Makers of blood glucose test strips print their reagents on large PET sheets. Many still feed these sheets to a slitter by hand, then check and sort the row cards at a bench. Handling scratches the cards. Static makes sheets cling, and a double sheet can spoil a batch. They need an enclosed automation cell that takes printed sheets from a stack, cuts them into row cards, inspects the cuts and sorts the rows into three lots: labelled, finished and defective. One operator should only load sheets and take rows away.

We sell to order, to plants that are short of floor space and want the cell running within days of delivery. Each customer orders one sheet format. The room is dry and heated. Knives go out for grinding, so the plant's own fitters must be able to take them out and put them back without resetting the cut.

| Item | Target or limit |
|---|---|
| Sheet | PET, 300 x 320 mm, usually 0.5 mm thick, up to 1.2 mm |
| Rows | eight per sheet, 300 x 40 mm |
| Sheets per filling | 300, at any thickness |
| Rate | 300 sheets an hour |
| Cut position | within 0.2 mm of nominal |
| Double sheets | none may reach the knives |
| Floor space, doors closed | 3.0 x 2.4 m |
| Height | 2.4 m |
| Way in | doorway 1.4 m wide, 2.4 m high; may come in sections |
| Mass, loaded | 1,600 kg |
| Supply | 220 V single phase, 3.2 kVA; air at 0.6 MPa |
| Guarding | ISO 14120 and ISO 14119; no access until motion has stopped |
| Knife exchange | one hour |
| Volume | 12 cells a year |
| Selling price | about 150,000 euros |

The designer's answer:

**What the sheet asks for**

300 sheets an hour is 12 s per sheet, with seven cuts and eight rows to place. The heaviest sheet weighs 0.3 x 0.32 x 0.0012 m x 1,380 kg/m³ = 0.16 kg, so a full stack is 48 kg and 360 mm high. Handling forces are small. Time, floor space and cut position decide the design.

**Turning the corner**

A straight line is the obvious layout. The infeed half, with stack, alignment, feed table and knives, needs 1,660 mm. Three row magazines with their transfer need 2,050 mm. End to end that is 3,710 mm, too long. I turn the second half by 90°: an infeed module of 1,660 x 1,200 and an outfeed module of 1,000 x 2,050, joined in an L that is 2,660 long. They also travel separately, each on six castors.

Both cabinets are welded from 60 x 60 x 2 steel tube. Facing the deck pads after welding is cheaper than machining a whole frame. The decks are 15 mm steel plate, laser cut, drilled and tapped. Aluminium of equal stiffness would be about 22 mm thick and save some 230 kg, but the mass limit allows steel and the price favours it. Above the decks, slotted aluminium profile needs only sawing, drilling and tapping. Twelve cells a year pay for no moulds or castings, so the other made parts are cut, folded, milled or turned.

**One sheet, laid true**

The lift keeps the top sheet at 1,055 mm. Stack and platform weigh about 54 kg, or 530 N. A 400 W motor on a 5 mm lead gives 1.27 x 2π x 0.9 / 0.005 = 1,440 N, and has a brake. The stack hangs 255 mm out from the lift's mounting face, a moment of 120 N m, so this module has two rails. Rubber lips and ionising nozzles part the top sheet from the next.

A gantry could carry the sheet, but would need 940 mm of travel and a turning axis, all built here. A bought SCARA arm does both. The stack lies 583 mm from its axis, so it has to be the 600 mm size. Head, cups and sheet weigh under 1 kg against 6 kg. Eight cups of 6 N hold a 1.6 N sheet.

The quickest J1 move is 63° in 0.4 s, or 28 rad/s². With an estimated 2.2 kg m² that takes about 61 N m, against a peak of 75. J2 needs about 8 N m plus J1's reaction, against a peak of 55. J3 lifts some 1.5 kg with about 20 N of 110, and J4 needs under 0.5 of 3 N m.

On the way the arm sets the sheet on a backlight 20 mm larger all round. Two cameras find its edges, and a double sheet shows dark and stops the cycle.

**Seven cuts at once**

A guillotine would make seven strokes, each with its own indexing error. Rotary knives make all seven cuts in one pass, and ground rings fix their pitch. Eight 84 mm rings, each 40 mm long, sit on the lower arbor. Seven 85.2 mm blades on the upper one dip 0.6 mm into the rings' reliefs. Each blade slides on its spacer, and a wave washer holds it against its ring, so nobody sets a side gap. Rings and blades are O1 tool steel, hardened and ground. The arbors are 42CrMo4, with ground seats.

Taking 55 MPa shear strength, a 1.2 mm cut resists with about 55 x 1.2² / 2 = 40 N. Seven cuts at 42 mm radius need 12 N m. The geared 750 W servo gives 22, and a slip clutch lets go at 25. Two pins push the sheet in under a hold-down; their axis has 360 N to accelerate about 2 kg.

For grinding, the knives leave as a cassette. Its end blocks are doweled to the top plate in holes reamed through both together, which keeps the bores in line. A round and a diamond pin locate it on its base. The fitter takes off the belt hood and the belt through the rear guard door, unplugs the ioniser on the cassette, undoes four M8 screws from below and four roof hatch screws, and hoists out an estimated 50 kg by two eye bolts.

**Letting rows go one by one**

The X transfer draws all eight rows clear and carries them to the inspection nest. The Y transfer takes them to the magazines. Each row has two cups and its own ejector, so it can be dropped alone between slanted dividers.

Each transfer moves nearly 7 kg. The quickest steps take about 9 m/s² on X and 7 m/s² on Y. That is about 60 N of 360 and 50 N of 180, before the screw's inertia. At 0.6 MPa the air slides give 188 N down and about 140 N up, for a head under 2 kg.

The long Y screw is limited by whirling. At 900 mm/s and 40 mm lead it turns at 1,350 rpm. With one end fixed, a 20 mm screw of 17 mm root over 1,274 mm has a critical speed of 18.86 x 10⁷ x 17 / 1,274² = 1,975 rpm, so it runs at 68%. A 16 mm screw of 13.5 mm root would reach 1,570 rpm and run at 86%, above the 80% I allow. I buy all four linear modules complete; making them at this volume would cost more.

The Y beam is a 130 x 25 aluminium flat spanning 1,660 mm between posts. The moving load bends the flat alone by about 0.6 mm. Dead weight adds to that and the module's bolted extrusion stiffens it. The cups' stems give 2 mm.

**Hands, panes and wires**

Twelve guard doors have coded locks. On a stop, the safety relay has the axes braked; 0.5 s later it removes torque and dumps the air, and only then can doors unlock. A power cut, though, frees these magnetic locks at once; they need spring locking or backed-up power. The infeed walls and doors are polycarbonate, because the arm could strike them. The outfeed panes and roofs are cheaper laser-cut acrylic.

Controls stand on the cabinet floors. Cables rise through grommets in the decks, and camera and switch leads run down two ducts. Energy chains of 56 mm bend radius follow the transfers.

Assembly runs upward: cabinets, controls, decks, feed table, lift, tables, magazines and transfers, then the cassette and arm, and the guard last. Magazines come out through the side doors after two thumb screws each.

**Check against the brief**

- Sheet and rows: met for 300 x 320 mm and eight 40 mm rows. At 1.2 mm the hold-down leaves 0.4 mm, but the rubber feed rings are squeezed by 0.9 mm; to be tested.
- 300 sheets: met. With its carriage on the lower buffer the lift has room for 398 mm; 360 is needed.
- Rate: to be tested. The moves add up to 9.9 s for one lot. Sixteen slide strokes are timed at 0.17 s, near the slides' top speed; at 0.25 s the sum is 11.2 s. Each change of magazine within a sheet adds about half a second, so two would make 12.2 s against 12; quicker slides or more overlap are then needed.
- Cut position: to be tested. One camera pixel covers about 0.15 mm, and the side guides leave 0.5 mm each side, so all seven cuts depend on the arm's placing. For 0.2 mm the guides must close up or one be sprung, and the camera's and arm's errors be summed.
- Double sheets: to be tested on the backlight.
- Floor space: met, 2.69 x 2.13 m over handles and the air unit.
- Height: met, 2.11 m to the tower light's tip.
- Way in: met. Separated, the modules are about 1.25 and 1.16 m wide.
- Mass: to be weighed. The specification says 1,220 kg, but my sum with sheets is about 1,390 kg. Both are below 1,600.
- Supply: 14.5 A at 220 V is 3.19 kVA, with no reserve; the loads of each step must be summed before release, and the total is to be measured. Air is met at 0.6 MPa.
- Guarding: to be assessed. The arm's full joint ranges reach the guard, so safety depends on its safety-rated position limits. Dumped air can let raised heads drop 50 mm; the slides need rod locks.
- Knife exchange: to be tested. Grinding both knives' diameters eats into their 0.6 mm overlap; the allowance must be worked out.
- Volume: met by processes without dedicated moulds.
- Price: not costed. Steel decks, acrylic panes, and the bought arm and modules serve it.
- Scratches and static: to be tested. Sheets and rows slide on metal tables, which may need a softer facing.
- Running within days: not shown; joining, levelling and trying out the modules must be timed.

Two points remain. A row pocket is 83 mm deep and takes two lanes, so a magazine holds the rows of about 80 sheets of 0.5 mm at most. The operator empties it several times per filling, and the cell stops each time a guard door is opened; the cycle time above leaves this out. The rate with these stops stays open: deeper magazines are needed, or the buyer must be asked whether stops count. Another format needs its own knives, pusher, guides and heads.

design.py (build123d, millimetres) builds the pieces and their assembly, and ends with product, the parts list, where each made piece names the folder of its shop programs. Its other words: bodies: what moves as one, the first standing still; joins: how the copies of a body hold; joints: a tree, each at 0 in the pose drawn; stops: copies that meet at the end of a range; couples: gears, screws, belts and cables; cables: drawn only; order: each copy with the way it comes from, and how far; show: about six seconds of the product at work; bends: pressed aside as the other moves; yearly: how many are made in a year; spec: the ratings, loads, sizes and flows of such a product; drives: what moves each axis; tools: tool points with their payload; tolerances: datums, sizes and fits that matter, by piece. Part 1 of 7:

FILE: design.py
"""Test sheet slitting and inspection cell: an infeed module with a SCARA arm and the slitter, and an outfeed module that sorts the rows."""

import math
from contextlib import contextmanager
from functools import cache

from build123d import *


# The two modules. The origin lies on the floor under the near corner.
LENGTH = 2660
OUT_W, OUT_D = 1000, 2050
IN_W = LENGTH - OUT_W
IN_D = 1200  # depth of the infeed module
DECK_Z, DECK_T = 720, 15
WORK_Z = 1055  # the sheet travels at this height
LINE_Y = 580  # and along this line
SHEET_L, LANES, LANE_W = 300, 8, 40  # the one format that is ordered; another takes its own knives, pusher, guides and heads
SHEET_W = LANES * LANE_W

# Welded cabinets
TUBE, TUBE_WALL, TUBE_R = 60, 2, 3
FRAME_Z = 115
PAD_L, PAD_T, PAD_SINK = 120, 8, 10
FRAME_TOP = DECK_Z - DECK_T - PAD_T
FLOOR_Z = FRAME_Z + TUBE
OPENING_H = FRAME_TOP - TUBE - FLOOR_Z
OUT_FRONT_OPENING = (OUT_W - 3 * TUBE) / 2
OUT_SIDE_OPENING = (OUT_D - 4 * TUBE) / 3
IN_OPENING = (IN_W - 4 * TUBE) / 3
OUT_MULLIONS = [TUBE / 2 + k * (OUT_SIDE_OPENING + TUBE) for k in (1, 2)]
IN_MULLIONS = [-LENGTH + TUBE / 2 + k * (IN_OPENING + TUBE) for k in (1, 2)]
FOOT_PLATE, FOOT_PLATE_T, FOOT_INSET = 160, 15, 95
FORK_PAD_L, FORK_PAD_T, FORK_PAD_Y = 280, 10, 1260
SKIN_T, SKIN_INSET = 1.5, 5
OUT_FLOOR_T = 2.5  # thick enough to be tapped for the controls
FLOOR_LEDGE = 20  # the floors lie this far on the bottom rails
VENT_L, VENT_W, VENT_PITCH = 100, 6, 16
GAP = 3  # round every door
TRAY_DEPTH, TRAY_R = 20, 1.5
CABINET_HINGE = dict(reach=14, high=45, thick=5, knuckle=9.6, pin=4, opens=110)
CABINET_HINGE_Z = 130
OPEN_CABINET_DOOR = 66
LATCH_INSET, LATCH_CUT, LATCH_SCREWS = 70, (28, 84), 100
FAN, FAN_T, FAN_HOLES, FAN_BORE, FAN_WIRE = 120, 38, 105, 114, 1.6  # 120 mm fan
STOP_W, STOP_T, STOP_L, BUFFER_T = 20, 3, 300, 2
BARREL_D, BARREL_UP, LOCK_T, LOCK_TURN = 16, 26, 16, 90
CAM_L, CAM_W, CAM_T, CAM_SQUARE, CAM_PLAY = 65, 20, 4, 7, 0.3
CAM_Z = TRAY_DEPTH + BUFFER_T + STOP_T + CAM_PLAY
STRAP_L, STRAP_W, STRAP_HOLES, STRAP_YS = 120, 60, (80, 30), (150, 1100)

# Guard, of 30-series profile with slot 8
CELL, SLOT_W, SLOT_LIP, SLOT_ROOM, SLOT_WALL, SLOT_DEPTH, CORE_D, PROFILE_WALL, PROFILE_R = 30, 8.2, 2.1, 16.5, 5.4, 9, 5, 2, 1.5
POST = 2 * CELL
ROOF_Z, PANE_T, PANE_IN = 1855, 5, 8
ROOF_HOLE, PANE_PLAY = 13, 2  # room for the panes to grow
ROOF_BUSH_D, ROOF_BUSH_H = 10, 7  # the screws clamp these bushes; one locates each sheet, which slides under the other three
RAIL_Z = ROOF_Z - POST
SILL_Z = DECK_Z + CELL
SILL_SINK = 13
IN_BAY = (IN_W - 2 * POST - 2 * CELL) / 3
OUT_BAY = OUT_W - 2 * POST
WIDE_BAY = OUT_D - 3 * POST - OUT_BAY
END_BAY = IN_D - 2 * POST
BACK_BAY = OUT_D - POST - IN_D
TALL_DOOR_H = RAIL_Z - SILL_Z - 2 * GAP
SHORT_DOOR_H = 660
TALL_HINGE_Z, SHORT_HINGE_Z = 255, 200  # from the door's middle
DOOR_WEB, DOOR_WALL, GROOVE_W, GROOVE_DEPTH = 10, 2, 5.4, 8
GUARD_HINGE = dict(reach=25, high=48, thick=8, knuckle=12, pin=5, opens=180)
HINGE_SCREWS = 30
CATCH_INSET, CATCH_SCREWS, STRIKE_T = 110, 40, 6  # guard locks
RIB_W = 50  # a clear rib behind the free edge of each low pane
HATCH_SCREWS = 45  # from the seam between the roof and its hatch
HANDLE_INSET, HANDLE_HOLES, HANDLE_H = 65, 90, 28
OPEN_GUARD_DOORS = (179, 178)
PANEL_X, PANEL_W, PANEL_Z, PANEL_H, PANEL_LUGS = -2405, 300, 1500, 280, 240
PANEL_WINDOW = (240, 220)
TOWER = (-2575, 55)
DUCT_L, DUCT_W, DUCT_H, DUCT_SCREWS, DUCT_PITCH = 720, 25, 40, 600, 20
RISER_XS, RISER_Z = (1.5 * CELL - LENGTH, 1.5 * CELL - OUT_W), DECK_Z + 80

# Cameras. Each station is its bar's x and y, and the cameras' places along the bar; their lenses stand over the middle of the work.
DROP_L, CAMERA_BAR_L, LIGHT_SCREWS = 110, 400, 330  # the arm's quill and its hose pass under the lenses
CAMERA_OUT = 35  # from the bar's middle to the lenses
ALIGN, SHEET_ON_TABLE_X, DRAWN_ROWS_X, NEST_ROWS_X = (-1945, 360), -1430, -905, -485
STATIONS = [(x + CAMERA_OUT, y, along) for x, y, along in
            ((*ALIGN, (-150, 150)), (SHEET_ON_TABLE_X, LINE_Y, (0,)), (DRAWN_ROWS_X, LINE_Y, (-80, 80)), (NEST_ROWS_X, 700, (-180, -40)))]

# Posts between two plates
PLATE, PLATE_T, PLATE_HOLES, COLUMN, COLUMN_WALL = 130, 12, 104, 80, 3
TALL_POST_Z, SHORT_POST_Z = 1170, 945
X_AXIS_Y, Y_AXIS_X = 250, -208
TALL_POSTS = [(-815, X_AXIS_Y), (Y_AXIS_X, X_AXIS_Y), (Y_AXIS_X, 1910)]
BRACKET, BRACKET_T, BRACKET_HOLE = 50, 6, 30

# SCARA arm
ARM_AT, ARM_Z = (-1900, 750), 990
ARM_1, ARM_2, ARM_1_Z, ARM_2_Z = 325, 275, 175, 235
ARM_1_HEADING, ELBOW, QUILL_DOWN = 230, -30, 30
J1_RANGE, J2_RANGE, QUILL_STROKE, QUILL_D, QUILL_END = 132, 150, 200, 20, -40
ARM_PLATE, ARM_HOLES, PEDESTAL_SHIFT = 180, 150, 20  # Epson LS6 foot: four M8 on 150 x 150
ARM_FOOT, ARM_DOWELS = [[(s * ARM_HOLES / 2, PEDESTAL_SHIFT + k * ARM_HOLES / 2) for s in (-1, 1) for k in rows] for rows in ((-1, 1), (0,))]
ARM_PIN_D, ARM_PIN_SEAT = 4, 8  # the shank of the arm's diamond pin, whose head stands on the pedestal
STOP_PIN_R, STOP_PIN_D = 66, 10  # J1 and J2 end on blocks
WRIST_MOTORS, J3_BELT_Z, J4_BELT_Z = ((105, 28), (105, -28)), 92, 12
NUT_PULLEY_D, MOTOR_PULLEY_D = 50, 20
PEDESTAL_PLATE, PEDESTAL_HOLES, PEDESTAL_TUBE, PEDESTAL_WALL, PEDESTAL_HEAD_T = 190, 160, 100, 4, 14.5
HUB_D, HUB_H, HUB_FLANGE, HUB_FLANGE_T, HUB_HOLES = 32, 22, 60, 6, 46
HEAD_T, CUP_H = 8, 45
EJECTOR_AT, EJECTOR_LUGS = (-1770, 1010), 120  # the arm's
TOOL_CUPS = [(x, y) for x in (-100, 100) for y in (-120, -40, 40, 120)]

# Linear modules, 85 x 60 with a 16 mm screw; the long one has a 20 mm screw
MODULE_W, MODULE_H, MODULE_ENDS, SCREW_Z, CARRIAGE_Z, CARRIAGE_L, LUG_T = 85, 60, 100, 36, 75, 110, 10
CARRIAGE_HOLES = (80, 60)
SERVO, SERVO_L, COUPLING_L = 60, 105, 45  # 400 W servo, 60 flange
FAST_LEAD, LONG_LEAD, LIFT_LEAD = 20, 40, 5
LONG_SCREW_D, LONG_SCREW_Z, LONG_NUT_D, LONG_NUT_L = 20, 32, 36, 92  # thick against whirling; its nut passes under the cover strip, between two low rails
OVERTRAVEL = 15  # from the last working place to each buffer; the limit switches lie between
X_TRAVEL = 480
SHORT_STROKE, X_STROKE, Y_STROKE = 400, X_TRAVEL + 2 * OVERTRAVEL, 1100
LIFT_CARRIAGE_L, LIFT_RAILS, LIFT_RAIL = 150, 42, (12, 8)  # two rails and four blocks of 5.9 kN take the stack's 122 N m with 0.7 kN each
LUGS = {SHORT_STROKE: (-192, 192), X_STROKE: (-200, 200), Y_STROKE: (-500, 0, 500)}

# Sheet magazine and lift
MAGAZINE = (-2370, 405)
STACK_H = 150
LIFT_Y, LIFT_Z = 660, 745
UPRIGHT_Z, UPRIGHT_H, UPRIGHT_T = 510, 530, 20
LIFT_PLATE_T, LIFT_PLATE_UP = 15, 100
GUSSET_L, GUSSET_H, GUSSET_SCREWS = 260, 140, ((60, 220), (45, 115))
CHEEK_L, CHEEK_H, CHEEK_T, CHEEKS, CHEEK_SCREWS = 200, 300, 15, 110, ((30, 170), (35, 150, 265))
LIFT_FOOT_W, LIFT_FOOT_SCREWS = 190, (160, 150)
SHROUD_SIZE, SHROUD_DEPTH, SHROUD_Y, SHROUD_SCREWS = (420, 520), 360, 225, 340
GUIDE_W, GUIDE_T, GUIDE_H, GUIDE_FOOT, GUIDE_SLOT, GUIDE_SCREWS = 60, 3, 352, 65, 20, (40, 30)
FLARE_L, FLARE_ANGLE = 18, 20
SENSOR_Z = WORK_Z - DECK_Z

# Tables on pillars
PILLAR_D, PILLAR_STUD, TABLE_T = 16, 24, 25
PILLAR_L = (WORK_Z - TABLE_T - DECK_Z - 2 * PLATE_T) / 2
PILLARS = (130, 300)
STAND = (180, 340)
BACKLIGHT, LIGHT_RIM = (SHEET_L + 40, SHEET_W + 40), 15  # it shines round all four edges of the sheet
RECEIVE_X, RECEIVE_STAND_X, NEST_X = -945, -900, -470
TABLE = (260, 330)
TABLE_GROOVE = (8, 3)
RAMP_H, RAMP_ANGLE = 4, 30  # lifts rows that droop from the nip

# Feed table
BOX_X0, BOX_X1, BOX_W, WALL_T = -1750, -1190, 660, 10
WALL_H = WORK_Z - PLATE_T - DECK_Z
BOX_L = BOX_X1 - BOX_X0
BOX_SCREWS, BOX_BRACKETS, END_WALL_SCREWS = (40, 280, 520), (60, 400), (40, 160, 280)
TONGUE = (26, 360)  # short and narrow enough for the cassette to lift out
FEED_X, PUSHER_AHEAD, PUSHER_PINS, PUSHER_T, PIN_SEAT, PIN_SLOT = -1500, 60, 200, 15, 11, 14
SIDE_GUIDE_L, SIDE_GUIDE_W, SIDE_GUIDE_T, KNOB_PITCH, KNOB_OUT, EAR_W, EAR_L = 440, 30, 8, 380, 120, 40, 145
SIDE_GUIDE_X, SIDE_GUIDE_LEAD = -1470, 3
HOLD_X, HOLD_L, HOLD_W, HOLD_T, HOLD_GUARD, HOLD_SCREWS = -1246, 58, 520, 2, 82, (380, 480)  # the hold-down
HOLD_LIP, HOLD_LIP_ANGLE, HOLD_SLOT = 12, 30, (18, 16)

# Knife cassette; places along the arbors count from the sheet's middle
KNIFE_X = -1120
MODULE, TEETH, BACKLASH, GEAR_W, GEAR_HUB = 2, 42, 0.15, 18, (42, 4)
CENTRES = MODULE * TEETH
BLOCK_W, BLOCK_H, BLOCK_T, BLOCK_IN, BLOCK_SCREWS = 120, 180, 40, 270, 90
BEARING_D, BEARING_BORE, BEARING_W, BEARING_SHOULDER, RING_SHOULDER = 52, 25, 15, 31, 46  # 6205 and 7205
BEARING_PROUD, SEAT_LEAD = 0.3, 0.5  # the rear pairs stand proud, so that the retainer clamps them; the front bearings float
SEAT_D, SEAT_PLAY, COLLAR_D, COLLAR_W, NUT_THREAD, NUT_PITCH, NUT_W = 40, 0.03, 52, 12, 35, 1.5, 9  # KMK 7 lock nut
FILLER_L, SPACER_D, BLADE_T, BLADE_BEVEL, OVERLAP = 88, 60, 2, 4, 0.6
BLADE_D = CENTRES + 2 * OVERLAP
SPIGOT_D, BLADE_BORE, BLADE_FLOAT = 43.95, 44, 0.5  # each blade slides on its spacer, and the next spacer's face keeps it square
SPRING_BORE, SPRING_T, SPRING_H, SPRING_STEP, SPRING_PRESS = 51, 0.4, 3, 2, 0.1  # a wave washer holds it against its ring
RING_RELIEF, QUENCH_R = (76, 10), 0.6  # no inside corner of a hardened piece is sharp
STACK_END, NUT_S = SHEET_W / 2 + FILLER_L + BLADE_FLOAT, -SHEET_W / 2 - FILLER_L
FRONT_BEARING_S = -BLOCK_IN - BLOCK_T + 6
REAR_S = BLOCK_IN + BLOCK_T + BEARING_PROUD
PULLEY_W, GEAR_SLEEVE_D, WASHER_D, WASHER_T = 40, 40, 32, 4
KNIFE_KEY, DRIVE_KEY = (12, 8, 480, 5), (8, 7, 56, 4)  # DIN 6885: width, height, length, depth in the shaft
RETAINER, RETAINER_T, RETAINER_SCREWS = (100, 170), 6, (70, 60)
GEAR_S = REAR_S + RETAINER_T
ARBOR_END = GEAR_S + GEAR_HUB[1] + GEAR_W + PULLEY_W
CASSETTE_BASE, CASSETTE_BASE_T, CASSETTE_LEGS, DOWEL_SEAT = (136, 640), 20, 390, 16
CASSETTE_TOP_ENDS, CASSETTE_TOP_T, HAND_SLOT, HAND_RIM = (-355, 387), 15, (90, 28), 10  # the rear slot lies beyond the gears
TOP_DOWELS, TOP_DOWEL_SEAT, EYE_PITCH = 40, 12, 300
IONISER_SCREWS = 400
PULLEY_D, BELT_CENTRES, BELT_LEAN = 70, 208, 42  # HTD 8M, 28 teeth, belt of 640
KNIFE_MOTOR = (KNIFE_X - BELT_CENTRES * math.sin(math.radians(BELT_LEAN)), WORK_Z - CENTRES / 2 - BELT_CENTRES * math.cos(math.radians(BELT_LEAN)))
GEARBOX_PILOT, GEARBOX_HOLES = 60, 52  # planetary gearbox, frame 80
HOOD_AT, HOOD_SIZE, HOOD_FLANGES, HOOD_FOOT, HOOD_SCREWS = (-1179, 980), (262, 416), (66, 95, 56), 26, (200, 15)  # over the belt and the gears

# Transfers
BEAM_T, BEAM_SINK = 25, 9
X_BEAM_START, BEARER_L = -OUT_W, 300
X_REACH, X_SHIFT, Y_SHIFT, ARM_T = LINE_Y - X_AXIS_Y, 55, 95, 15
X_AHEAD = 15  # the X head ends this far past the nest's middle; at its other end it clears the ioniser with the buffers pressed
Y_REACH = Y_AXIS_X - NEST_X
X_MID = NEST_X + X_AHEAD + X_SHIFT - X_TRAVEL / 2
Y_MID = LINE_Y + Y_SHIFT - OVERTRAVEL + Y_STROKE / 2
Y_OUT = 330  # how far the Y head stands from the nest, clear of the X head's way
X_OFFSET, Y_OFFSET = X_TRAVEL / 2, Y_STROKE / 2 - OVERTRAVEL - Y_OUT  # the carriages, from mid-travel
SLIDE_STROKE, SLIDE_W, SLIDE_T, SLIDE_SCREWS, SLIDE_FOOT = 50, 83, 36, [(x, z) for x in (-15.5, 15.5) for z in (37, 97)], 50
CUP_GIVE = 2  # the cups' sprung stems take up the end of the stroke; they are drawn rigid
SLIDE_Z = WORK_Z + SLIDE_STROKE - CUP_GIVE + CUP_H + HEAD_T
HANGER_Z0, HANGER_Z1, ARM_SCREWS, EJECTOR_Z, EJECTOR_SCREWS = 22, 267, 56, 212, 60
EJECTOR_L, EJECTOR_PITCH = 100, 10
CUP_ROWS = 120
VALVE_STAND_H, VALVE_SCREWS = 235, (100, 190)

# Energy chains on trays beside the beams; places count along each module from mid-travel
CHAIN_W, CHAIN_H, CHAIN_WALL, CHAIN_PITCH, CHAIN_OUT, CHAIN_SCREWS, CHAIN_TOP_RUN = 56, 26, 3, 30, 102, 30, 310
CHAIN_TRAY, CHAIN_TRAY_T, CHAIN_TRAY_SCREW_Z = (70, 30), 3, 15
CHAIN_R = (BEAM_T + CARRIAGE_Z + ARM_T - CHAIN_TRAY_T) / 2
X_CHAIN = dict(tray=(-360, 300), fixed=260, link=-20, way=-1, offset=X_OFFSET)
Y_CHAIN = dict(tray=(-740, 800), fixed=-580, link=0, way=1, offset=Y_OFFSET, loop=-615)
LOOP_RUN = 105

# Row magazines
SHELF, SHELF_T, SHELF_Y = (320, 1500), 10, 390
POST_FOOT_L, POST_PITCH, POST_FOOT_SCREWS = 310, 130, 270
SHELF_POSTS = [(-570, 530), (-570, 1090), (-570, 1720), (-340, 1090), (-340, 1720)]
SHELF_Z = SHORT_POST_Z + SHELF_T
NEST_WALL_H, NEST_WALL_SCREWS = WORK_Z - TABLE_T - SHELF_Z, 200
TRAY_L, TRAY_T, TRAY_PITCH, FIRST_TRAY_Y = 356, 8, 360, 930
TRAY_ENDS, TRAY_GRIP = (-180, 190), (110, 24)
END_WALL_H, END_WALL_T, TRAY_WALL_SCREWS = 40, 10, 280
DIVIDERS, DIVIDER_PITCH, DIVIDER_L, DIVIDER_T, DIVIDER_FOOT, DIVIDER_LEG, DIVIDER_LEAN, DIVIDER_SCREWS = 5, 64, 260, 3, 42, 94, 30, 200
DIVIDER_X = -25
DIVIDER_YS = [-TRAY_L / 2 + 56 + k * DIVIDER_PITCH for k in range(DIVIDERS)]  # four pockets, each for two lanes; no blade leans over the next magazine
DROP_AHEAD = 29  # each row is let go by itself, this far before its divider's root
THUMB_SCREWS = [(150, s * 90) for s in (-1, 1)]  # beyond the rows' ends

# Controls on the cabinet floors
DIN_RAIL_AT, DIN_RAIL_L = (-500, 540), 800  # 35 mm rail
FLOOR_DUCTS = [(-560, 150), (-500, 400), (-500, 800)]
SOCKETS_AT, CONTROLLER_AT, COMPUTER_AT = (-740, 250), (-520, 1650), (-1270, 290)
DRIVES_AT = [(-780 + 130 * k, 1050) for k in range(5)]
SOCKET_LUGS, CONTROLLER_LUGS, COMPUTER_LUGS, DRIVE_LUGS = 320, 410, 330, 190
ISOLATOR, INLET, AIR_UNIT = (-300, 195), (-300, -120), (250, 0)  # on the rear skin, from its middle; the isolator is 600 above the floor
OUT_STOP, IN_STOP = (-395, 195), (-530, 195)  # stop buttons on the rear skins, by the magazines' doors and the slitter's door
AIR_HOLE, AIR_HOLE_D = (AIR_UNIT[0] - 110, AIR_UNIT[1]), 20
PANEL_HOLE, PANEL_KEY = 22.5, (3.2, 24.1)  # IEC 60947-5-1, with its key
MAIN_STUD, LINK_STUDS, DOOR_STUDS = (-100, 600), [(-890, 630), (-1110, 630)], [(-790, 95), (-210, 95)]  # earth bolts
STUD_ON_DOOR, STUD_H = (-180, -170), 15
CABLE_HOLE_D = 50
OUT_CABLE_HOLES = [(-900, 130), (-200, 1440), (-290, 350)]
IN_CABLE_HOLES = [(-2560, 130), (-1900, 980), (-1500, 800), (MAGAZINE[0], 130)]


# ---------------------------------------------------------------- features

UP, DOWN, LEFT, RIGHT, FRONT, BACK = (0, 0, 1), (0, 0, -1), (-1, 0, 0), (1, 0, 0), (0, -1, 0), (0, 1, 0)
STANDING = (Align.CENTER, Align.CENTER, Align.MIN)
PITCH = {4: 0.7, 5: 0.8, 6: 1, 8: 1.25, 16: 2, 20: 1.5}
CORE_DRILL = {4: 3.3, 5: 4.2, 6: 5, 8: 6.8, 16: 14}
CLEARANCE = {4: 4.5, 5: 5.5, 6: 6.6, 8: 9}
COUNTERBORE = {5: 10, 6: 11, 8: 15}
HOLE_TABLE = []  # every hole drawn so far, for the shop's programs
PIECES = {}

STEEL, SHEET_STEEL, STAINLESS, ALUMINIUM, EXTRUSION = "mild steel S235", "steel DC01", "stainless steel 304", "aluminium 6061-T6", "aluminium 6063-T6"
WHITE, DARK, BLACK, SILVER = "#dcddd6 paint", "#48433e paint", "#141416 paint", "aluminium"


def made(name, material, finish, **more):
    """Lists a piece that the shop makes."""
    def listed(make):
        PIECES[name] = dict(folder=make.__name__.removeprefix("make_"), material=material, finish=finish, **more)
        return cache(make)
    return listed


def bought(name, sold_as, finish, grams, material="mild steel", **more):
    """Lists a bought piece, or one part of a bought unit."""
    def listed(make):
        PIECES[name] = dict(bought=sold_as, finish=finish, grams=grams, material=material, **more)
        return cache(make)
    return listed


def threads(d, points, way, depth, male=False, pitch=None):
    return [dict(male=male, d=d, pitch=pitch or PITCH[d], **{"from": list(p), "to": list(Vector(p) + Vector(way) * depth)}) for p in points]


def grid(dx, dy, z=0, at=(0, 0)):
    """The corners of a rectangle; two points if one side is 0."""
    return sorted({(at[0] + i * dx / 2, at[1] + j * dy / 2, z) for i in (-1, 1) for j in (-1, 1)})


def box(x0, x1, y0, y1, z0, z1, mode=Mode.ADD):
    with Locations(((x0 + x1) / 2, (y0 + y1) / 2, (z0 + z1) / 2)):
        Box(abs(x1 - x0), abs(y1 - y0), abs(z1 - z0), mode=mode)


def rounds(d, points, way, length, mode=Mode.ADD):
    with Locations(*[Plane(origin=p, z_dir=way).location for p in points]):
        Cylinder(d / 2, length, align=STANDING, mode=mode)


def disc(d, z0, z1, at=(0, 0), mode=Mode.ADD):
    rounds(d, [(*at, z0)], UP, z1 - z0, mode)


def slab(w, d, t, r=0, z=0, at=(0, 0), mode=Mode.ADD):
    """A plate about its middle, with round corners."""
    with BuildSketch(Plane.XY.offset(z)) as plan:
        with Locations(at):
            RectangleRounded(w, d, r) if r else Rectangle(w, d)
    extrude(plan.sketch, amount=t, mode=mode)


def prism(corners, t, plane=Plane.XY, r=0, both=False, mode=Mode.ADD):
    with BuildSketch(plane) as plan:
        with BuildLine():
            Polyline(*corners, close=True)
        make_face()
        if r:
            fillet(plan.vertices(), r)
    extrude(plan.sketch, amount=t, dir=plane.z_dir, both=both, mode=mode)


def slots(points, length, width, depth, turn=0):
    """Slots with round ends, cut down from the points."""
    with BuildSketch(Plane.XY.offset(points[0][2])) as plan:
        with Locations(*[p[:2] for p in points]):
            SlotOverall(length, width, rotation=turn)
    extrude(plan.sketch, amount=-depth, mode=Mode.SUBTRACT)


def turned(outline):
    """A round body about z, from (diameter, z) corners."""
    with BuildSketch(Plane.XZ) as half:
        with BuildLine():
            Polyline(*[(d / 2, z) for d, z in outline], close=True)
        make_face()
    revolve(half.sketch, Axis.Z)


def drill(d, points, way, depth, kind="drill", **more):
    rounds(d, points, way, depth, Mode.SUBTRACT)
    HOLE_TABLE.extend(dict(kind=kind, d=d, at=tuple(p), way=way, depth=depth, **more) for p in points)


def clear(m, points, way, depth, sink=0):
    """Clearance holes for a screw, counterbored by sink."""
    drill(CLEARANCE[m], points, way, depth)
    if sink:
        drill(COUNTERBORE[m], points, way, sink, "counterbore")


def countersink(m, points, depth):
    """Clearance holes from above, for ISO 10642 heads."""
    with Locations(*points):
        CounterSinkHole(CLEARANCE[m] / 2, 1.12 * m, depth, 90)
    HOLE_TABLE.extend(dict(kind="countersink", d=CLEARANCE[m], at=tuple(p), way=DOWN, depth=depth, head=2.24 * m) for p in points)


def tap(m, points, way, depth, through=False):
    """Tapped holes; a blind one is drilled three pitches deeper."""
    if not through:
        rounds(CORE_DRILL[m], points, way, depth + 3 * PITCH[m], Mode.SUBTRACT)
    drill(m, points, way, depth, "tap", through=through)


def square_tube(side, wall, r, length):
    with BuildSketch() as section:
        RectangleRounded(side, side, r)
        RectangleRounded(side - 2 * wall, side - 2 * wall, r - wall, mode=Mode.SUBTRACT)
    extrude(section.sketch, amount=length)


def cores(across, high):
    return [((i - (across - 1) / 2) * CELL, (j - (high - 1) / 2) * CELL) for i in range(across) for j in range(high)]


@cache
def profile_section(across, high):
    """Slotted profile of so many cells, each with a core hole that takes an M6 tap."""
    room, core, rim = SLOT_ROOM / 2, CELL / 2 - SLOT_DEPTH, CELL / 2
    floor = room - (SLOT_DEPTH - SLOT_WALL)
    side = [(SLOT_W / 2, rim), (SLOT_W / 2, rim - SLOT_LIP), (room, rim - SLOT_LIP), (room, rim - SLOT_WALL), (floor, core)]
    neck = rim - room - PROFILE_WALL
    flank = [(SLOT_DEPTH, floor), (neck, floor + SLOT_DEPTH - neck), (neck, rim - PROFILE_WALL)]
    with BuildSketch() as section:
        RectangleRounded(across * CELL, high * CELL, PROFILE_R)
        for x, y in cores(across, high):
            with Locations((x, y)):
                Circle(CORE_D / 2, mode=Mode.SUBTRACT)
                for turn, outside in ((0, y >= 0), (90, x <= 0), (180, y <= 0), (270, x >= 0)):
                    if outside:
                        Polygon(*side[::-1], *[(-u, v) for u, v in side], align=None, rotation=turn, mode=Mode.SUBTRACT)
        if (across, high) == (1, 2):
            half = [(v, u) for u, v in flank[::-1]] + [(-v, u) for u, v in flank]
            Polygon(*half, *[(-u, -v) for u, v in half], align=None, mode=Mode.SUBTRACT)
        if (across, high) == (2, 2):
            quarter = [(v + rim, u) for u, v in flank[::-1]] + [(SLOT_DEPTH, SLOT_DEPTH)] + [(u, v + rim) for u, v in flank]
            half = quarter + [(-v, u) for u, v in quarter]
            Polygon(*half, *[(-u, -v) for u, v in half], align=None, mode=Mode.SUBTRACT)
    return section.sketch


@cache
def door_section():
    """Door profile with closed faces, a web for the screws, and a groove toward +x for the pane."""
    rim, web = CELL / 2, DOOR_WEB / 2
    wide, low = rim - DOOR_WALL - web, GROOVE_W / 2 + DOOR_WALL
    with BuildSketch() as section:
        RectangleRounded(CELL, CELL, PROFILE_R)
        Circle(CORE_D / 2, mode=Mode.SUBTRACT)
        with Locations((rim - GROOVE_DEPTH / 2, 0)):
            Rectangle(GROOVE_DEPTH, GROOVE_W, mode=Mode.SUBTRACT)
        with Locations((-web - wide / 2, 0)):
            Rectangle(wide, CELL - 2 * DOOR_WALL, mode=Mode.SUBTRACT)
        with Locations(*[(web + wide / 2, s * (low + rim - DOOR_WALL) / 2) for s in (-1, 1)]):
            Rectangle(wide, rim - DOOR_WALL - low, mode=Mode.SUBTRACT)
    return section.sketch


def tap_ends(points, length, ends=(0, 1)):
    """M6 in a profile's core holes."""
    for end in ends:
        drill(6, [(x, y, end * length) for x, y in points], DOWN if end else UP, 18, "core tap")


def keyway(width, reach, length):
    """Broached along z, toward +x."""
    slab(reach, width, length, QUENCH_R, at=(reach / 2, 0), mode=Mode.SUBTRACT)


# ---------------------------------------------------------------- cabinets

def frame_tube(length):
    with BuildPart() as tube:
        square_tube(TUBE, TUBE_WALL, TUBE_R, length)
    return tube.part


@made("Frame leg", STEEL, WHITE)
def make_frame_leg():
    return frame_tube(FRAME_TOP - FRAME_Z)


@made("Mullion", STEEL, WHITE)
def make_mullion():
    return frame_tube(OPENING_H)


@made("Outfeed long rail", STEEL, WHITE)
def make_outfeed_long_rail():
    return frame_tube(OUT_D - 2 * TUBE)


@made("Outfeed cross rail", STEEL, WHITE)
def make_outfeed_cross_rail():
    return frame_tube(OUT_W - 2 * TUBE)


@made("Infeed long rail", STEEL, WHITE)
def make_infeed_long_rail():
    return frame_tube(IN_W - 2 * TUBE)


@made("Infeed cross rail", STEEL, WHITE)
def make_infeed_cross_rail():
    return frame_tube(IN_D - 2 * TUBE)


@made("Deck pad", STEEL, WHITE)
def make_deck_pad():
    """Faced with all the others, once the frame is welded."""
    with BuildPart() as pad:
        slab(PAD_L, TUBE, PAD_T, 2)
        tap(8, [(0, 0, PAD_T)], DOWN, PAD_T, through=True)
    return pad.part


@made("Foot plate", STEEL, WHITE)
def make_foot_plate():
    off = FOOT_INSET - FOOT_PLATE / 2
    with BuildPart() as plate:
        slab(FOOT_PLATE, FOOT_PLATE, FOOT_PLATE_T, 3, at=(-off, -off))
        tap(16, [(0, 0, FOOT_PLATE_T)], DOWN, FOOT_PLATE_T, through=True)
    return plate.part


@made("Fork pad", STEEL, WHITE)
def make_fork_pad():
    with BuildPart() as pad:
        slab(TUBE, FORK_PAD_L, FORK_PAD_T)
    return pad.part


@made("Door stop", STEEL, WHITE)
def make_door_stop():
    with BuildPart() as stop:
        slab(STOP_W, STOP_L, STOP_T)
    return stop.part


def control_screws():
    """Where the controls are screwed to the outfeed floor."""
    ducts = [p for at in FLOOR_DUCTS + [DIN_RAIL_AT] for p in grid(DUCT_SCREWS, 0, at=at)]
    drives = [p for at in DRIVES_AT for p in grid(0, DRIVE_LUGS, at=at)]
    return ducts + drives + grid(SOCKET_LUGS, 0, at=SOCKETS_AT) + grid(CONTROLLER_LUGS, 200, at=CONTROLLER_AT)


def floor_plate(w, d, t, uprights):
    """It lies on the bottom rails all round, and is notched for the legs and mullions."""
    slab(w - 2 * (TUBE - FLOOR_LEDGE), d - 2 * (TUBE - FLOOR_LEDGE), t)
    for x, y, _ in grid(w - TUBE, d - TUBE) + uprights:
        slab(TUBE + 2, TUBE + 2, t, 3, at=(x, y), mode=Mode.SUBTRACT)


@made("Outfeed floor", SHEET_STEEL, WHITE)
def make_outfeed_floor():
    with BuildPart() as floor:
        floor_plate(OUT_W, OUT_D, OUT_FLOOR_T, grid(OUT_W - TUBE, OUT_SIDE_OPENING + TUBE) + grid(0, OUT_D - TUBE))
        tap(4, [(x + OUT_W / 2, y - OUT_D / 2, OUT_FLOOR_T) for x, y, _ in control_screws()], DOWN, OUT_FLOOR_T, through=True)
        clear(6, [(x + OUT_W / 2, y - OUT_D / 2, OUT_FLOOR_T) for x, y in (MAIN_STUD, LINK_STUDS[0], *DOOR_STUDS)], DOWN, OUT_FLOOR_T)
    return floor.part


@made("Infeed floor", SHEET_STEEL, WHITE)
def make_infeed_floor():
    with BuildPart() as floor:
        floor_plate(IN_W, IN_D, SKIN_T, grid(IN_OPENING + TUBE, IN_D - TUBE))
        clear(4, grid(COMPUTER_LUGS, 200, SKIN_T, (COMPUTER_AT[0] + OUT_W + IN_W / 2, COMPUTER_AT[1] - IN_D / 2)), DOWN, SKIN_T)
        clear(6, [(p[0] + OUT_W + IN_W / 2, p[1] - IN_D / 2, SKIN_T) for p in (LINK_STUDS[1], *SHROUD_FOOT_SCREWS)], DOWN, SKIN_T)
    return floor.part


def skin(width, vents=()):
    """A flat skin for a rear face, about its middle, with banks of vent slots."""
    slab(width - 2 * SKIN_INSET, FRAME_TOP - FRAME_Z - 2 * SKIN_INSET, SKIN_T, 3)
    if vents:
        slots([(x, k * VENT_PITCH, SKIN_T) for x in vents for k in range(-5, 6)], VENT_L, VENT_W, SKIN_T)


def panel_hole(at):
    disc(PANEL_HOLE, 0, SKIN_T, at, Mode.SUBTRACT)
    slab(PANEL_KEY[0], 4, SKIN_T, at=(at[0], at[1] + PANEL_KEY[1] - PANEL_HOLE / 2 - 2), mode=Mode.SUBTRACT)


@made("Outfeed rear skin", SHEET_STEEL, WHITE)
def make_outfeed_rear_skin():
    with BuildPart() as sheet:
        skin(OUT_W, (-130,))
        panel_hole(ISOLATOR)
        panel_hole(OUT_STOP)
        drill(20.5, [(*INLET, SKIN_T)], DOWN, SKIN_T)
        drill(AIR_HOLE_D, [(*AIR_HOLE, SKIN_T)], DOWN, SKIN_T)
        clear(4, grid(100, 0, SKIN_T, (AIR_UNIT[0], AIR_UNIT[1] + 40)), DOWN, SKIN_T)
    return sheet.part


@made("Outfeed side skin", SHEET_STEEL, WHITE)
def make_outfeed_side_skin():
    with BuildPart() as sheet:
        skin(OUT_D - IN_D, (0,))
    return sheet.part


@made("Infeed rear skin", SHEET_STEEL, WHITE)
def make_infeed_rear_skin():
    with BuildPart() as sheet:
        skin(IN_W, (-IN_OPENING - TUBE, IN_OPENING + TUBE))
        panel_hole(IN_STOP)
    return sheet.part


@made("Infeed end skin", SHEET_STEEL, WHITE)
def make_infeed_end_skin():
    with BuildPart() as sheet:
        skin(IN_D)
    return sheet.part


def folded(length, t, r, angle, leg, plane):
    """A bend and its leg, which leave a flat along the plane's x and rise along its y."""
    a = math.radians(angle)
    arc = lambda radius, f: (radius * math.sin(f * a), r + t - radius * math.cos(f * a))
    tip = lambda radius: (arc(radius, 1)[0] + leg * math.cos(a), arc(radius, 1)[1] + leg * math.sin(a))
    with BuildSketch(plane) as section:
        with BuildLine():
            ThreePointArc(arc(r + t, 0), arc(r + t, 0.5), arc(r + t, 1))
            Polyline(arc(r + t, 1), tip(r + t), tip(r), arc(r, 1))
            ThreePointArc(arc(r, 1), arc(r, 0.5), arc(r, 0))
            Line(arc(r, 0), arc(r + t, 0))
        make_face()
    extrude(section.sketch, amount=length / 2, both=True)


def upright_plane(origin, outward):
    return Plane(origin=origin, x_dir=outward, z_dir=Vector(outward).cross(Vector(UP)))


def door_tray(opening, fan=False):
    """A folded door about its middle, outer face on z = 0, with the latch toward +x."""
    bend = TRAY_R + SKIN_T
    w, h = opening - 2 * GAP - 2 * bend, OPENING_H - 2 * GAP - 2 * bend
    latch = (opening / 2 - GAP - LATCH_INSET, 0)
    with BuildPart() as door:
        slab(w, h, SKIN_T)
        for way, reach, length in ((RIGHT, w, h), (LEFT, w, h), (BACK, h, w), (FRONT, h, w)):
            folded(length, SKIN_T, TRAY_R, 90, TRAY_DEPTH - bend, upright_plane(Vector(way) * reach / 2, way))
        slab(*LATCH_CUT, SKIN_T, 2, at=latch, mode=Mode.SUBTRACT)
        clear(4, grid(0, LATCH_SCREWS, at=latch), UP, SKIN_T)
        if fan:
            drill(FAN_BORE, [(0, 0, 0)], UP, SKIN_T)
            clear(4, grid(FAN_HOLES, FAN_HOLES), UP, SKIN_T)
    return door.part


@made("Fan door", SHEET_STEEL, WHITE)
def make_fan_door():
    return door_tray(OUT_FRONT_OPENING, fan=True)


@made("Side door", SHEET_STEEL, WHITE)
def make_side_door():
    return door_tray(OUT_SIDE_OPENING)


@made("Infeed door", SHEET_STEEL, WHITE)
def make_infeed_door():
    return door_tray(IN_OPENING)


# The guard's walls: x runs to the right as seen from outside, y inward. Each bay is (start, width).
IN_FRONT, IN_REAR, IN_END = Pos(-LENGTH, 0), Pos(-OUT_W, IN_D) * Rot(Z=180), Pos(-LENGTH, IN_D) * Rot(Z=270)
OUT_FRONT, OUT_SIDE, OUT_REAR, OUT_BACK = Pos(-OUT_W, 0), Rot(Z=90), Pos(0, OUT_D) * Rot(Z=180), Pos(-OUT_W, OUT_D) * Rot(Z=270)
IN_BAYS = [(POST + k * (IN_BAY + CELL), IN_BAY) for k in range(3)]
SIDE_BAYS = [(POST, WIDE_BAY), (2 * POST + WIDE_BAY, OUT_BAY)]
IN_WALLS = [(IN_FRONT, IN_BAYS), (IN_REAR, IN_BAYS), (IN_END, [(POST, END_BAY)])]
OUT_WALLS = [(OUT_FRONT, [(POST, OUT_BAY)]), (OUT_SIDE, SIDE_BAYS), (OUT_REAR, [(POST, OUT_BAY)]), (OUT_BACK, [(POST, BACK_BAY)])]
OUT_PADS = [(x, y, 90) for x in (TUBE / 2 - OUT_W, -TUBE / 2) for y in (PAD_L / 2, *OUT_MULLIONS, OUT_D - PAD_L / 2)] + [(-OUT_W / 2, y, 0) for y in (TUBE / 2, OUT_D - TUBE / 2)]
IN_PADS = [(x, y, 0) for y in (TUBE / 2, IN_D - TUBE / 2) for x in (PAD_L / 2 - LENGTH, *IN_MULLIONS, -OUT_W - PAD_L / 2)]
IN_PADS += [(x, y, 90) for x in (TUBE / 2 - LENGTH, *IN_MULLIONS, -OUT_W - TUBE / 2) for y in (MAGAZINE[1], ARM_AT[1] + PEDESTAL_SHIFT)]  # under the lift, the arm and the slitter
CASSETTE_POSTS = [p[:2] for p in grid(0, CASSETTE_LEGS, at=(KNIFE_X, LINE_Y))]
FEED_POSTS = [(FEED_X + x - math.copysign(PLATE_HOLES / 2, x), LINE_Y) for x in LUGS[SHORT_STROKE]]
PEDESTAL_AT = (ARM_AT[0], ARM_AT[1] + PEDESTAL_SHIFT)
HOOD_FOOT_SCREWS = grid(HOOD_SCREWS[0], 0, DECK_Z + SKIN_T, (HOOD_AT[0], HOOD_AT[1] + HOOD_SCREWS[1]))
STRAP_SCREWS = [p for y in STRAP_YS for p in grid(*STRAP_HOLES, at=(-OUT_W, y))]
# A bracket's heel, with its foot along +y; a guide's inner face, with its foot along +x
BOX_BRACKET_PLACES = [Pos(BOX_X0 + x, LINE_Y - s * (BOX_W / 2 - WALL_T), DECK_Z) * Rot(Z=90 - 90 * s) for x in BOX_BRACKETS for s in (1, -1)]
SHROUD_FOOT_SCREWS = grid(SHROUD_SCREWS, 0, FLOOR_Z + 2 * SKIN_T, (MAGAZINE[0], SHROUD_Y - HOOD_SCREWS[1]))
LIFT_FOOT_AT = (MAGAZINE[0], LIFT_Y + UPRIGHT_T + CHEEK_L / 2)
GUIDE_PLACES = [Pos(*MAGAZINE, DECK_Z) * Rot(Z=turn) * Pos(size / 2 + 1, along) for turn, size, along in
                ((0, SHEET_L, 0), (180, SHEET_L, 0), (90, SHEET_W, 115), (90, SHEET_W, -115), (270, SHEET_W, 115), (270, SHEET_W, -115))]


def sill_screws(width):
    count = round(width / 330) if width > 600 else 2
    return [width * (k + 1) / (count + 1) + (0 if count % 2 == 0 else 50) for k in range(count)]


def spots(places, points):
    return [tuple((place * Pos(p)).position) for place in places for p in points]


def deck(width, depth, middle, pads, walls, m8, m6, cable_holes):
    """A deck plate about its middle, top face on z = 0."""
    here = lambda points: [(p[0] - middle[0], p[1] - middle[1], 0) for p in points]
    sills = [p for wall, bays in walls for start, bay in bays for p in spots([wall], [(start + x, CELL / 2) for x in sill_screws(bay)])]
    slab(width, depth, DECK_T, 2, z=-DECK_T)
    clear(8, here(pads), DOWN, DECK_T, PAD_SINK)
    tap(8, here(m8), DOWN, DECK_T, through=True)
    tap(6, here(sills + m6), DOWN, DECK_T, through=True)
    drill(CABLE_HOLE_D, here(cable_holes), DOWN, DECK_T, "cut")


@made("Outfeed deck", STEEL, DARK)
def make_outfeed_deck():
    m8 = [p for at in TALL_POSTS for p in grid(PLATE_HOLES, PLATE_HOLES, at=at)] + [p for at in SHELF_POSTS for p in grid(0, POST_FOOT_SCREWS, at=at)]
    m8 += grid(*PILLARS, at=(RECEIVE_STAND_X, LINE_Y)) + [p for p in STRAP_SCREWS if p[0] > -OUT_W]
    with BuildPart() as plate:
        deck(OUT_W, OUT_D, (-OUT_W / 2, OUT_D / 2), OUT_PADS, OUT_WALLS, m8, LINK_STUDS[:1], OUT_CABLE_HOLES)
    return plate.part


@made("Infeed deck", STEEL, DARK)
def make_infeed_deck():
    middle = (-OUT_W - IN_W / 2, IN_D / 2)
    m8 = [p for at in CASSETTE_POSTS + FEED_POSTS for p in grid(PLATE_HOLES, PLATE_HOLES, at=at)] + grid(PEDESTAL_HOLES, PEDESTAL_HOLES, at=PEDESTAL_AT)
    m8 += grid(*PILLARS, at=ALIGN) + [p for p in STRAP_SCREWS if p[0] < -OUT_W] + spots(BOX_BRACKET_PLACES, [(0, BRACKET_HOLE)]) + grid(*LIFT_FOOT_SCREWS, at=LIFT_FOOT_AT)
    m6 = spots(GUIDE_PLACES, grid(0, GUIDE_SCREWS[1], at=(GUIDE_SCREWS[0], 0))) + HOOD_FOOT_SCREWS + grid(EJECTOR_LUGS, 0, at=EJECTOR_AT) + LINK_STUDS[1:]
    wide, deep, neck, far = SHEET_L / 2 + 5, SHEET_W / 2 + 5, PLATE / 2 + 10, LIFT_Y + UPRIGHT_T + 3 - MAGAZINE[1]
    well = [(wide, -deep), (wide, deep), (neck, deep), (neck, far), (-neck, far), (-neck, deep), (-wide, deep), (-wide, -deep)]
    with BuildPart() as plate:
        deck(IN_W, IN_D, middle, IN_PADS, IN_WALLS, m8, m6, IN_CABLE_HOLES)
        prism([(x + MAGAZINE[0] - middle[0], y + MAGAZINE[1] - middle[1]) for x, y in well], -DECK_T, r=6, mode=Mode.SUBTRACT)  # the lift's well
    return plate.part


@made("Joining strap", STEEL, "zinc steel")
def make_joining_strap():
    with BuildPart() as strap:
        slab(STRAP_L, STRAP_W, PAD_T, 5)
        clear(8, grid(*STRAP_HOLES, PAD_T), DOWN, PAD_T)
    return strap.part


# ---------------------------------------------------------------- guard

POST_SINK = CELL + SLOT_DEPTH  # a screw's head seats on the last core that it passes
RAIL_SCREWS_Z = (CELL / 2, RAIL_Z - DECK_Z + CELL / 2, ROOF_Z - DECK_Z - CELL / 2)


@made("Corner post", EXTRUSION, SILVER)
def make_corner_post():
    """The outer corner points to -x, -y."""
    with BuildPart() as post:
        extrude(profile_section(2, 2), amount=ROOF_Z - DECK_Z)
        clear(6, [(-CELL, -CELL / 2, z) for z in RAIL_SCREWS_Z], RIGHT, POST, POST_SINK)
        clear(6, [(-CELL / 2, -CELL, z) for z in RAIL_SCREWS_Z], BACK, POST, POST_SINK)
        tap_ends([(CELL / 2, CELL / 2)], ROOF_Z - DECK_Z, ends=(1,))
    return post.part


def mid_post(across):
    with BuildPart() as post:
        extrude(profile_section(across, 2), amount=RAIL_Z - DECK_Z)
        clear(6, [(across * CELL / 2, -CELL / 2, CELL / 2)], LEFT, across * CELL, (across - 1) * CELL + SLOT_DEPTH)
        tap_ends([p for p in cores(across, 2) if p[1] < 0], RAIL_Z - DECK_Z, ends=(1,))
    return post.part


@made("Mid post", EXTRUSION, SILVER)
def make_mid_post():
    return mid_post(1)


@made("Wide mid post", EXTRUSION, SILVER)
def make_wide_mid_post():
    return mid_post(2)


def top_rail(length, posts=(), beams=()):
    """30 x 60 along z, with y up: screwed down to posts, and sideways to roof beams."""
    with BuildPart() as rail:
        extrude(profile_section(1, 2), amount=length)
        tap_ends(cores(1, 2), length)
        if posts:
            clear(6, [(0, CELL, z) for z in posts], FRONT, POST, POST_SINK)
        if beams:
            clear(6, [(-CELL / 2, y, z) for z in beams for _, y in cores(1, 2)], RIGHT, CELL, SLOT_DEPTH)
            drill(COUNTERBORE[6], [(CELL / 2, y, z) for z in beams for _, y in cores(1, 2)], LEFT, SLOT_DEPTH, "counterbore")
    return rail.part


IN_MID_POSTS = [start + width + CELL / 2 for start, width in IN_BAYS[:2]]
IN_STATIONS, OUT_STATIONS = STATIONS[:2], STATIONS[2:]


@made("Infeed top rail", EXTRUSION, SILVER)
def make_infeed_top_rail():
    return top_rail(IN_W - 2 * POST, [x - POST for x in IN_MID_POSTS], [x + LENGTH - POST for x, _, _ in IN_STATIONS])


@made("End top rail", EXTRUSION, SILVER)
def make_end_top_rail():
    return top_rail(END_BAY)


@made("Outfeed top rail", EXTRUSION, SILVER)
def make_outfeed_top_rail():
    return top_rail(OUT_BAY, beams=[x + OUT_W - POST for x, _, _ in OUT_STATIONS])


@made("Side top rail", EXTRUSION, SILVER)
def make_side_top_rail():
    return top_rail(OUT_D - 2 * POST, [WIDE_BAY + CELL + x for x, _ in cores(2, 1)])


@made("Back top rail", EXTRUSION, SILVER)
def make_back_top_rail():
    return top_rail(OUT_D - 2 * POST, [BACK_BAY + CELL / 2])


def roof_beam(depth, stations):
    """Drilled for a drop post at each station's place."""
    return top_rail(depth - 2 * CELL, [y - CELL + d for _, y, _ in stations for _, d in cores(1, 2)])


@made("Infeed roof beam", EXTRUSION, SILVER)
def make_infeed_roof_beam():
    return roof_beam(IN_D, IN_STATIONS)


@made("Outfeed roof beam", EXTRUSION, SILVER)
def make_outfeed_roof_beam():
    return roof_beam(OUT_D, OUT_STATIONS)


@made("Drop post", EXTRUSION, SILVER)
def make_drop_post():
    return top_rail(DROP_L)

@made("Camera bar", EXTRUSION, SILVER)
def make_camera_bar():
    with BuildPart() as bar:
        extrude(profile_section(1, 2), amount=CAMERA_BAR_L)
        clear(6, [(0, -CELL, CAMERA_BAR_L / 2 + d) for _, d in cores(1, 2)], BACK, POST, POST_SINK)
    return bar.part


def sill(length):
    with BuildPart() as rail:
        extrude(profile_section(1, 1), amount=length)
        tap_ends(cores(1, 1), length)
        clear(6, [(0, CELL / 2, z) for z in sill_screws(length)], FRONT, CELL, SILL_SINK)
    return rail.part


@made("Infeed sill", EXTRUSION, SILVER)
def make_infeed_sill():
    return sill(IN_BAY)


@made("End sill", EXTRUSION, SILVER)
def make_end_sill():
    return sill(END_BAY)


@made("Outfeed sill", EXTRUSION, SILVER)
def make_outfeed_sill():
    return sill(OUT_BAY)


@made("Wide sill", EXTRUSION, SILVER)
def make_wide_sill():
    return sill(WIDE_BAY)


@made("Back sill", EXTRUSION, SILVER)
def make_back_sill():
    return sill(BACK_BAY)


PANE_Z = SILL_Z - SLOT_DEPTH
FULL_PANE_H = RAIL_Z + PANE_IN - PANE_Z
LOW_PANE_H = RAIL_Z - 2 * GAP - SHORT_DOOR_H - PANE_Z


def fixed_pane(bay, height):
    """Panes that the arm can reach are of polycarbonate, the others of acrylic."""
    with BuildPart() as pane:
        slab(bay + 2 * PANE_IN, height, PANE_T)
    return pane.part


@made("Infeed rear pane", "PC", "clear")
def make_infeed_rear_pane():
    return fixed_pane(IN_BAY, FULL_PANE_H)


@made("Outfeed rear pane", "acrylic", "clear")
def make_outfeed_rear_pane():
    return fixed_pane(OUT_BAY, FULL_PANE_H)


@made("Back pane", "acrylic", "clear")
def make_back_pane():
    return fixed_pane(BACK_BAY, FULL_PANE_H)


@made("Wide low pane", "acrylic", "clear")
def make_wide_low_pane():
    return fixed_pane(WIDE_BAY, LOW_PANE_H)


@made("Low pane", "acrylic", "clear")
def make_low_pane():
    return fixed_pane(OUT_BAY, LOW_PANE_H)


@made("End low pane", "PC", "clear")
def make_end_low_pane():
    return fixed_pane(END_BAY, LOW_PANE_H)


def pane_rib(bay):
    with BuildPart() as rib:
        slab(bay - 3 * RIB_W, RIB_W, PANE_T)
    return rib.part


@made("Wide pane rib", "acrylic", "clear")
def make_wide_pane_rib():
    return pane_rib(WIDE_BAY)


@made("Pane rib", "acrylic", "clear")
def make_pane_rib():
    return pane_rib(OUT_BAY)


@made("End pane rib", "PC", "clear")
def make_end_pane_rib():
    return pane_rib(END_BAY)


ROOF_SEAM = IN_STATIONS[1][0]  # on a roof beam
IN_ROOF_POSTS = [grid(0, IN_D - 3 * CELL, at=(x, IN_D / 2)) for x in (1.5 * CELL - LENGTH, -OUT_W - 1.5 * CELL)]
IN_ROOF_SLOTS = [grid(0, IN_D - CELL, at=(ROOF_SEAM + s * HATCH_SCREWS, IN_D / 2)) for s in (-1, 1)]
OUT_ROOF_POSTS = grid(OUT_W - 3 * CELL, OUT_D - 3 * CELL, at=(-OUT_W / 2, OUT_D / 2))


def roof_sheet(x0, x1, depth, screws_at):
    """From the front right corner of the cell."""
    fixed, *sliding = [(x, y, PANE_T) for x, y, _ in screws_at]
    slab(x1 - x0, depth, PANE_T, 2, at=((x0 + x1) / 2, depth / 2))
    drill(ROOF_BUSH_D + 0.2, [fixed], DOWN, PANE_T)
    drill(ROOF_HOLE, sliding, DOWN, PANE_T)


@made("Outfeed roof", "acrylic", "clear")
def make_outfeed_roof():
    with BuildPart() as roof:
        roof_sheet(-OUT_W, 0, OUT_D, OUT_ROOF_POSTS)
    return roof.part


@made("Infeed roof", "acrylic", "clear")
def make_infeed_roof():
    with BuildPart() as roof:
        roof_sheet(-LENGTH, ROOF_SEAM - 1, IN_D, IN_ROOF_POSTS[0] + IN_ROOF_SLOTS[0])
        drill(20.5, [(*TOWER, PANE_T)], DOWN, PANE_T)
    return roof.part


@made("Roof hatch", "acrylic", "clear")
def make_roof_hatch():
    """Four screws free it, and a hoist lifts the knife cassette out."""
    with BuildPart() as roof:
        roof_sheet(ROOF_SEAM + 1, -OUT_W, IN_D, IN_ROOF_POSTS[1] + IN_ROOF_SLOTS[1])
    return roof.part


def stile(height, hinge_z=0):
    """Along z about its middle, with the groove toward +x and the outer face toward -y."""
    with BuildPart() as bar:
        extrude(door_section(), amount=height / 2, both=True)
        clear(6, [(-CELL / 2, 0, s * (height - CELL) / 2) for s in (-1, 1)], RIGHT, CELL, (CELL - DOOR_WEB) / 2)
        if hinge_z:
            tap(5, [(0, -CELL / 2, s * hinge_z + k * HINGE_SCREWS / 2) for s in (-1, 1) for k in (-1, 1)], BACK, 12)
    return bar.part


@made("Tall hinge stile", EXTRUSION, SILVER)
def make_tall_hinge_stile():
    return stile(TALL_DOOR_H, TALL_HINGE_Z)


@made("Tall stile", EXTRUSION, SILVER)
def make_tall_stile():
    return stile(TALL_DOOR_H)


@made("Short hinge stile", EXTRUSION, SILVER)
def make_short_hinge_stile():
    return stile(SHORT_DOOR_H, SHORT_HINGE_Z)


@made("Short stile", EXTRUSION, SILVER)
def make_short_stile():
    return stile(SHORT_DOOR_H)


IN_DOOR_W = IN_BAY - 2 * GAP
OUT_DOOR_W, WIDE_DOOR_W, END_DOOR_W = [(bay - 3 * GAP) / 2 for bay in (OUT_BAY, WIDE_BAY, END_BAY)]


def door_bar(width):
    """Its inner face, toward +y, is tapped for the lock's strike at either end."""
    length = width - 2 * CELL
    with BuildPart() as bar:
        extrude(door_section(), amount=length)
        tap_ends([(0, 0)], length)
        tap(5, [(0, CELL / 2, z + s * CATCH_SCREWS / 2) for z in (CATCH_INSET - CELL, length + CELL - CATCH_INSET) for s in (-1, 1)], FRONT, 12)
    return bar.part


@made("Infeed door bar", EXTRUSION, SILVER)
def make_infeed_door_bar():
    return door_bar(IN_DOOR_W)


@made("Outfeed door bar", EXTRUSION, SILVER)
def make_outfeed_door_bar():
    return door_bar(OUT_DOOR_W)


@made("Wide door bar", EXTRUSION, SILVER)
def make_wide_door_bar():
    return door_bar(WIDE_DOOR_W)


@made("End door bar", EXTRUSION, SILVER)
def make_end_door_bar():
    return door_bar(END_DOOR_W)


def door_pane(width, height, window=False):
    """About its middle, with the handle toward +x."""
    less = 2 * (CELL - GROOVE_DEPTH) + PANE_PLAY
    with BuildPart() as pane:
        slab(width - less, height - less, PANE_T)
        drill(6, grid(0, HANDLE_HOLES, PANE_T, (width / 2 - HANDLE_INSET, 0)), DOWN, PANE_T)
        if window:  # to reach the touch screen and the stop button
            at = (PANEL_X + LENGTH - POST - IN_BAY / 2 + 10, PANEL_Z + PANEL_H / 2 - 20 - (SILL_Z + RAIL_Z) / 2)
            slab(*PANEL_WINDOW, PANE_T, 10, at=at, mode=Mode.SUBTRACT)
    return pane.part


@made("Panel door pane", "PC", "clear")
def make_panel_door_pane():
    return door_pane(IN_DOOR_W, TALL_DOOR_H, window=True)


@made("Infeed door pane", "PC", "clear")
def make_infeed_door_pane():
    return door_pane(IN_DOOR_W, TALL_DOOR_H)


@made("Outfeed door pane", "acrylic", "clear")
def make_outfeed_door_pane():
    return door_pane(OUT_DOOR_W, TALL_DOOR_H)


@made("Short door pane", "acrylic", "clear")
def make_short_door_pane():
    return door_pane(OUT_DOOR_W, SHORT_DOOR_H)


@made("Wide door pane", "acrylic", "clear")
def make_wide_door_pane():
    return door_pane(WIDE_DOOR_W, SHORT_DOOR_H)


@made("End door pane", "PC", "clear")
def make_end_door_pane():
    return door_pane(END_DOOR_W, SHORT_DOOR_H)


# ---------------------------------------------------------------- posts and tables

@made("Post foot", STEEL, WHITE)
def make_post_foot():
    with BuildPart() as plate:
        slab(PLATE, PLATE, PLATE_T, 4)
        clear(8, grid(PLATE_HOLES, PLATE_HOLES, PLATE_T), DOWN, PLATE_T)
        drill(20, [(0, 0, PLATE_T)], DOWN, PLATE_T, "cut")  # vents the tube
    return plate.part


@made("Post head", STEEL, WHITE)
def make_post_head():
    """Faced to the post's height after welding, and left bare."""
    with BuildPart() as plate:
        slab(PLATE, PLATE, PLATE_T, 4)
        tap(8, grid(PLATE_HOLES, PLATE_HOLES, PLATE_T), DOWN, PLATE_T, through=True)
    return plate.part


def column(side, wall, top, head_t=PLATE_T):
    with BuildPart() as tube:
        square_tube(side, wall, 2 * wall, top - DECK_Z - PLATE_T - head_t)
    return tube.part


@made("Tall column", STEEL, WHITE)
def make_tall_column():
    return column(COLUMN, COLUMN_WALL, TALL_POST_Z)


@made("Short column", STEEL, WHITE)
def make_short_column():
    return column(COLUMN, COLUMN_WALL, SHORT_POST_Z)


@made("Pedestal column", STEEL, WHITE)
def make_pedestal_column():
    return column(PEDESTAL_TUBE, PEDESTAL_WALL, ARM_Z, PEDESTAL_HEAD_T)


@made("Pedestal foot", STEEL, WHITE)
def make_pedestal_foot():
    with BuildPart() as plate:
        slab(PEDESTAL_PLATE, PEDESTAL_PLATE, PLATE_T, 6)
        clear(8, grid(PEDESTAL_HOLES, PEDESTAL_HOLES, PLATE_T), DOWN, PLATE_T)
        drill(20, [(0, 0, PLATE_T)], DOWN, PLATE_T, "cut")
    return plate.part


@made("Pedestal head", STEEL, WHITE)
def make_pedestal_head():
    """Ground flat after welding, and left bare. A dowel and a diamond pin locate the arm."""
    t = PEDESTAL_HEAD_T
    with BuildPart() as plate:
        slab(ARM_PLATE, ARM_PLATE, t, 6)
        for d, (x, y) in zip((6, ARM_PIN_D), ARM_DOWELS):
            drill(d, [(x, y - PEDESTAL_SHIFT, t)], DOWN, t, "ream")
        tap(8, [(x, y - PEDESTAL_SHIFT, t) for x, y in ARM_FOOT], DOWN, t, through=True)
    return plate.part


@made("Pillar", STAINLESS, "stainless steel", threads=threads(8, [(0, 0, -3)], DOWN, PILLAR_STUD - 3, male=True) + threads(8, [(0, 0, PILLAR_L)], DOWN, 16))
def make_pillar():
    r = PILLAR_D
    with BuildPart() as pillar:
        turned([(0, -PILLAR_STUD), (6, -PILLAR_STUD), (8, 1 - PILLAR_STUD), (8, -3), (6, -3), (6, 0), (r, 0), (r, PILLAR_L - 0.5), (r - 1, PILLAR_L), (0, PILLAR_L)])
        tap(8, [(0, 0, PILLAR_L)], DOWN, 16)
        drill(5, [(0, -r / 2, 20)], BACK, r)  # for a tommy bar
    return pillar.part
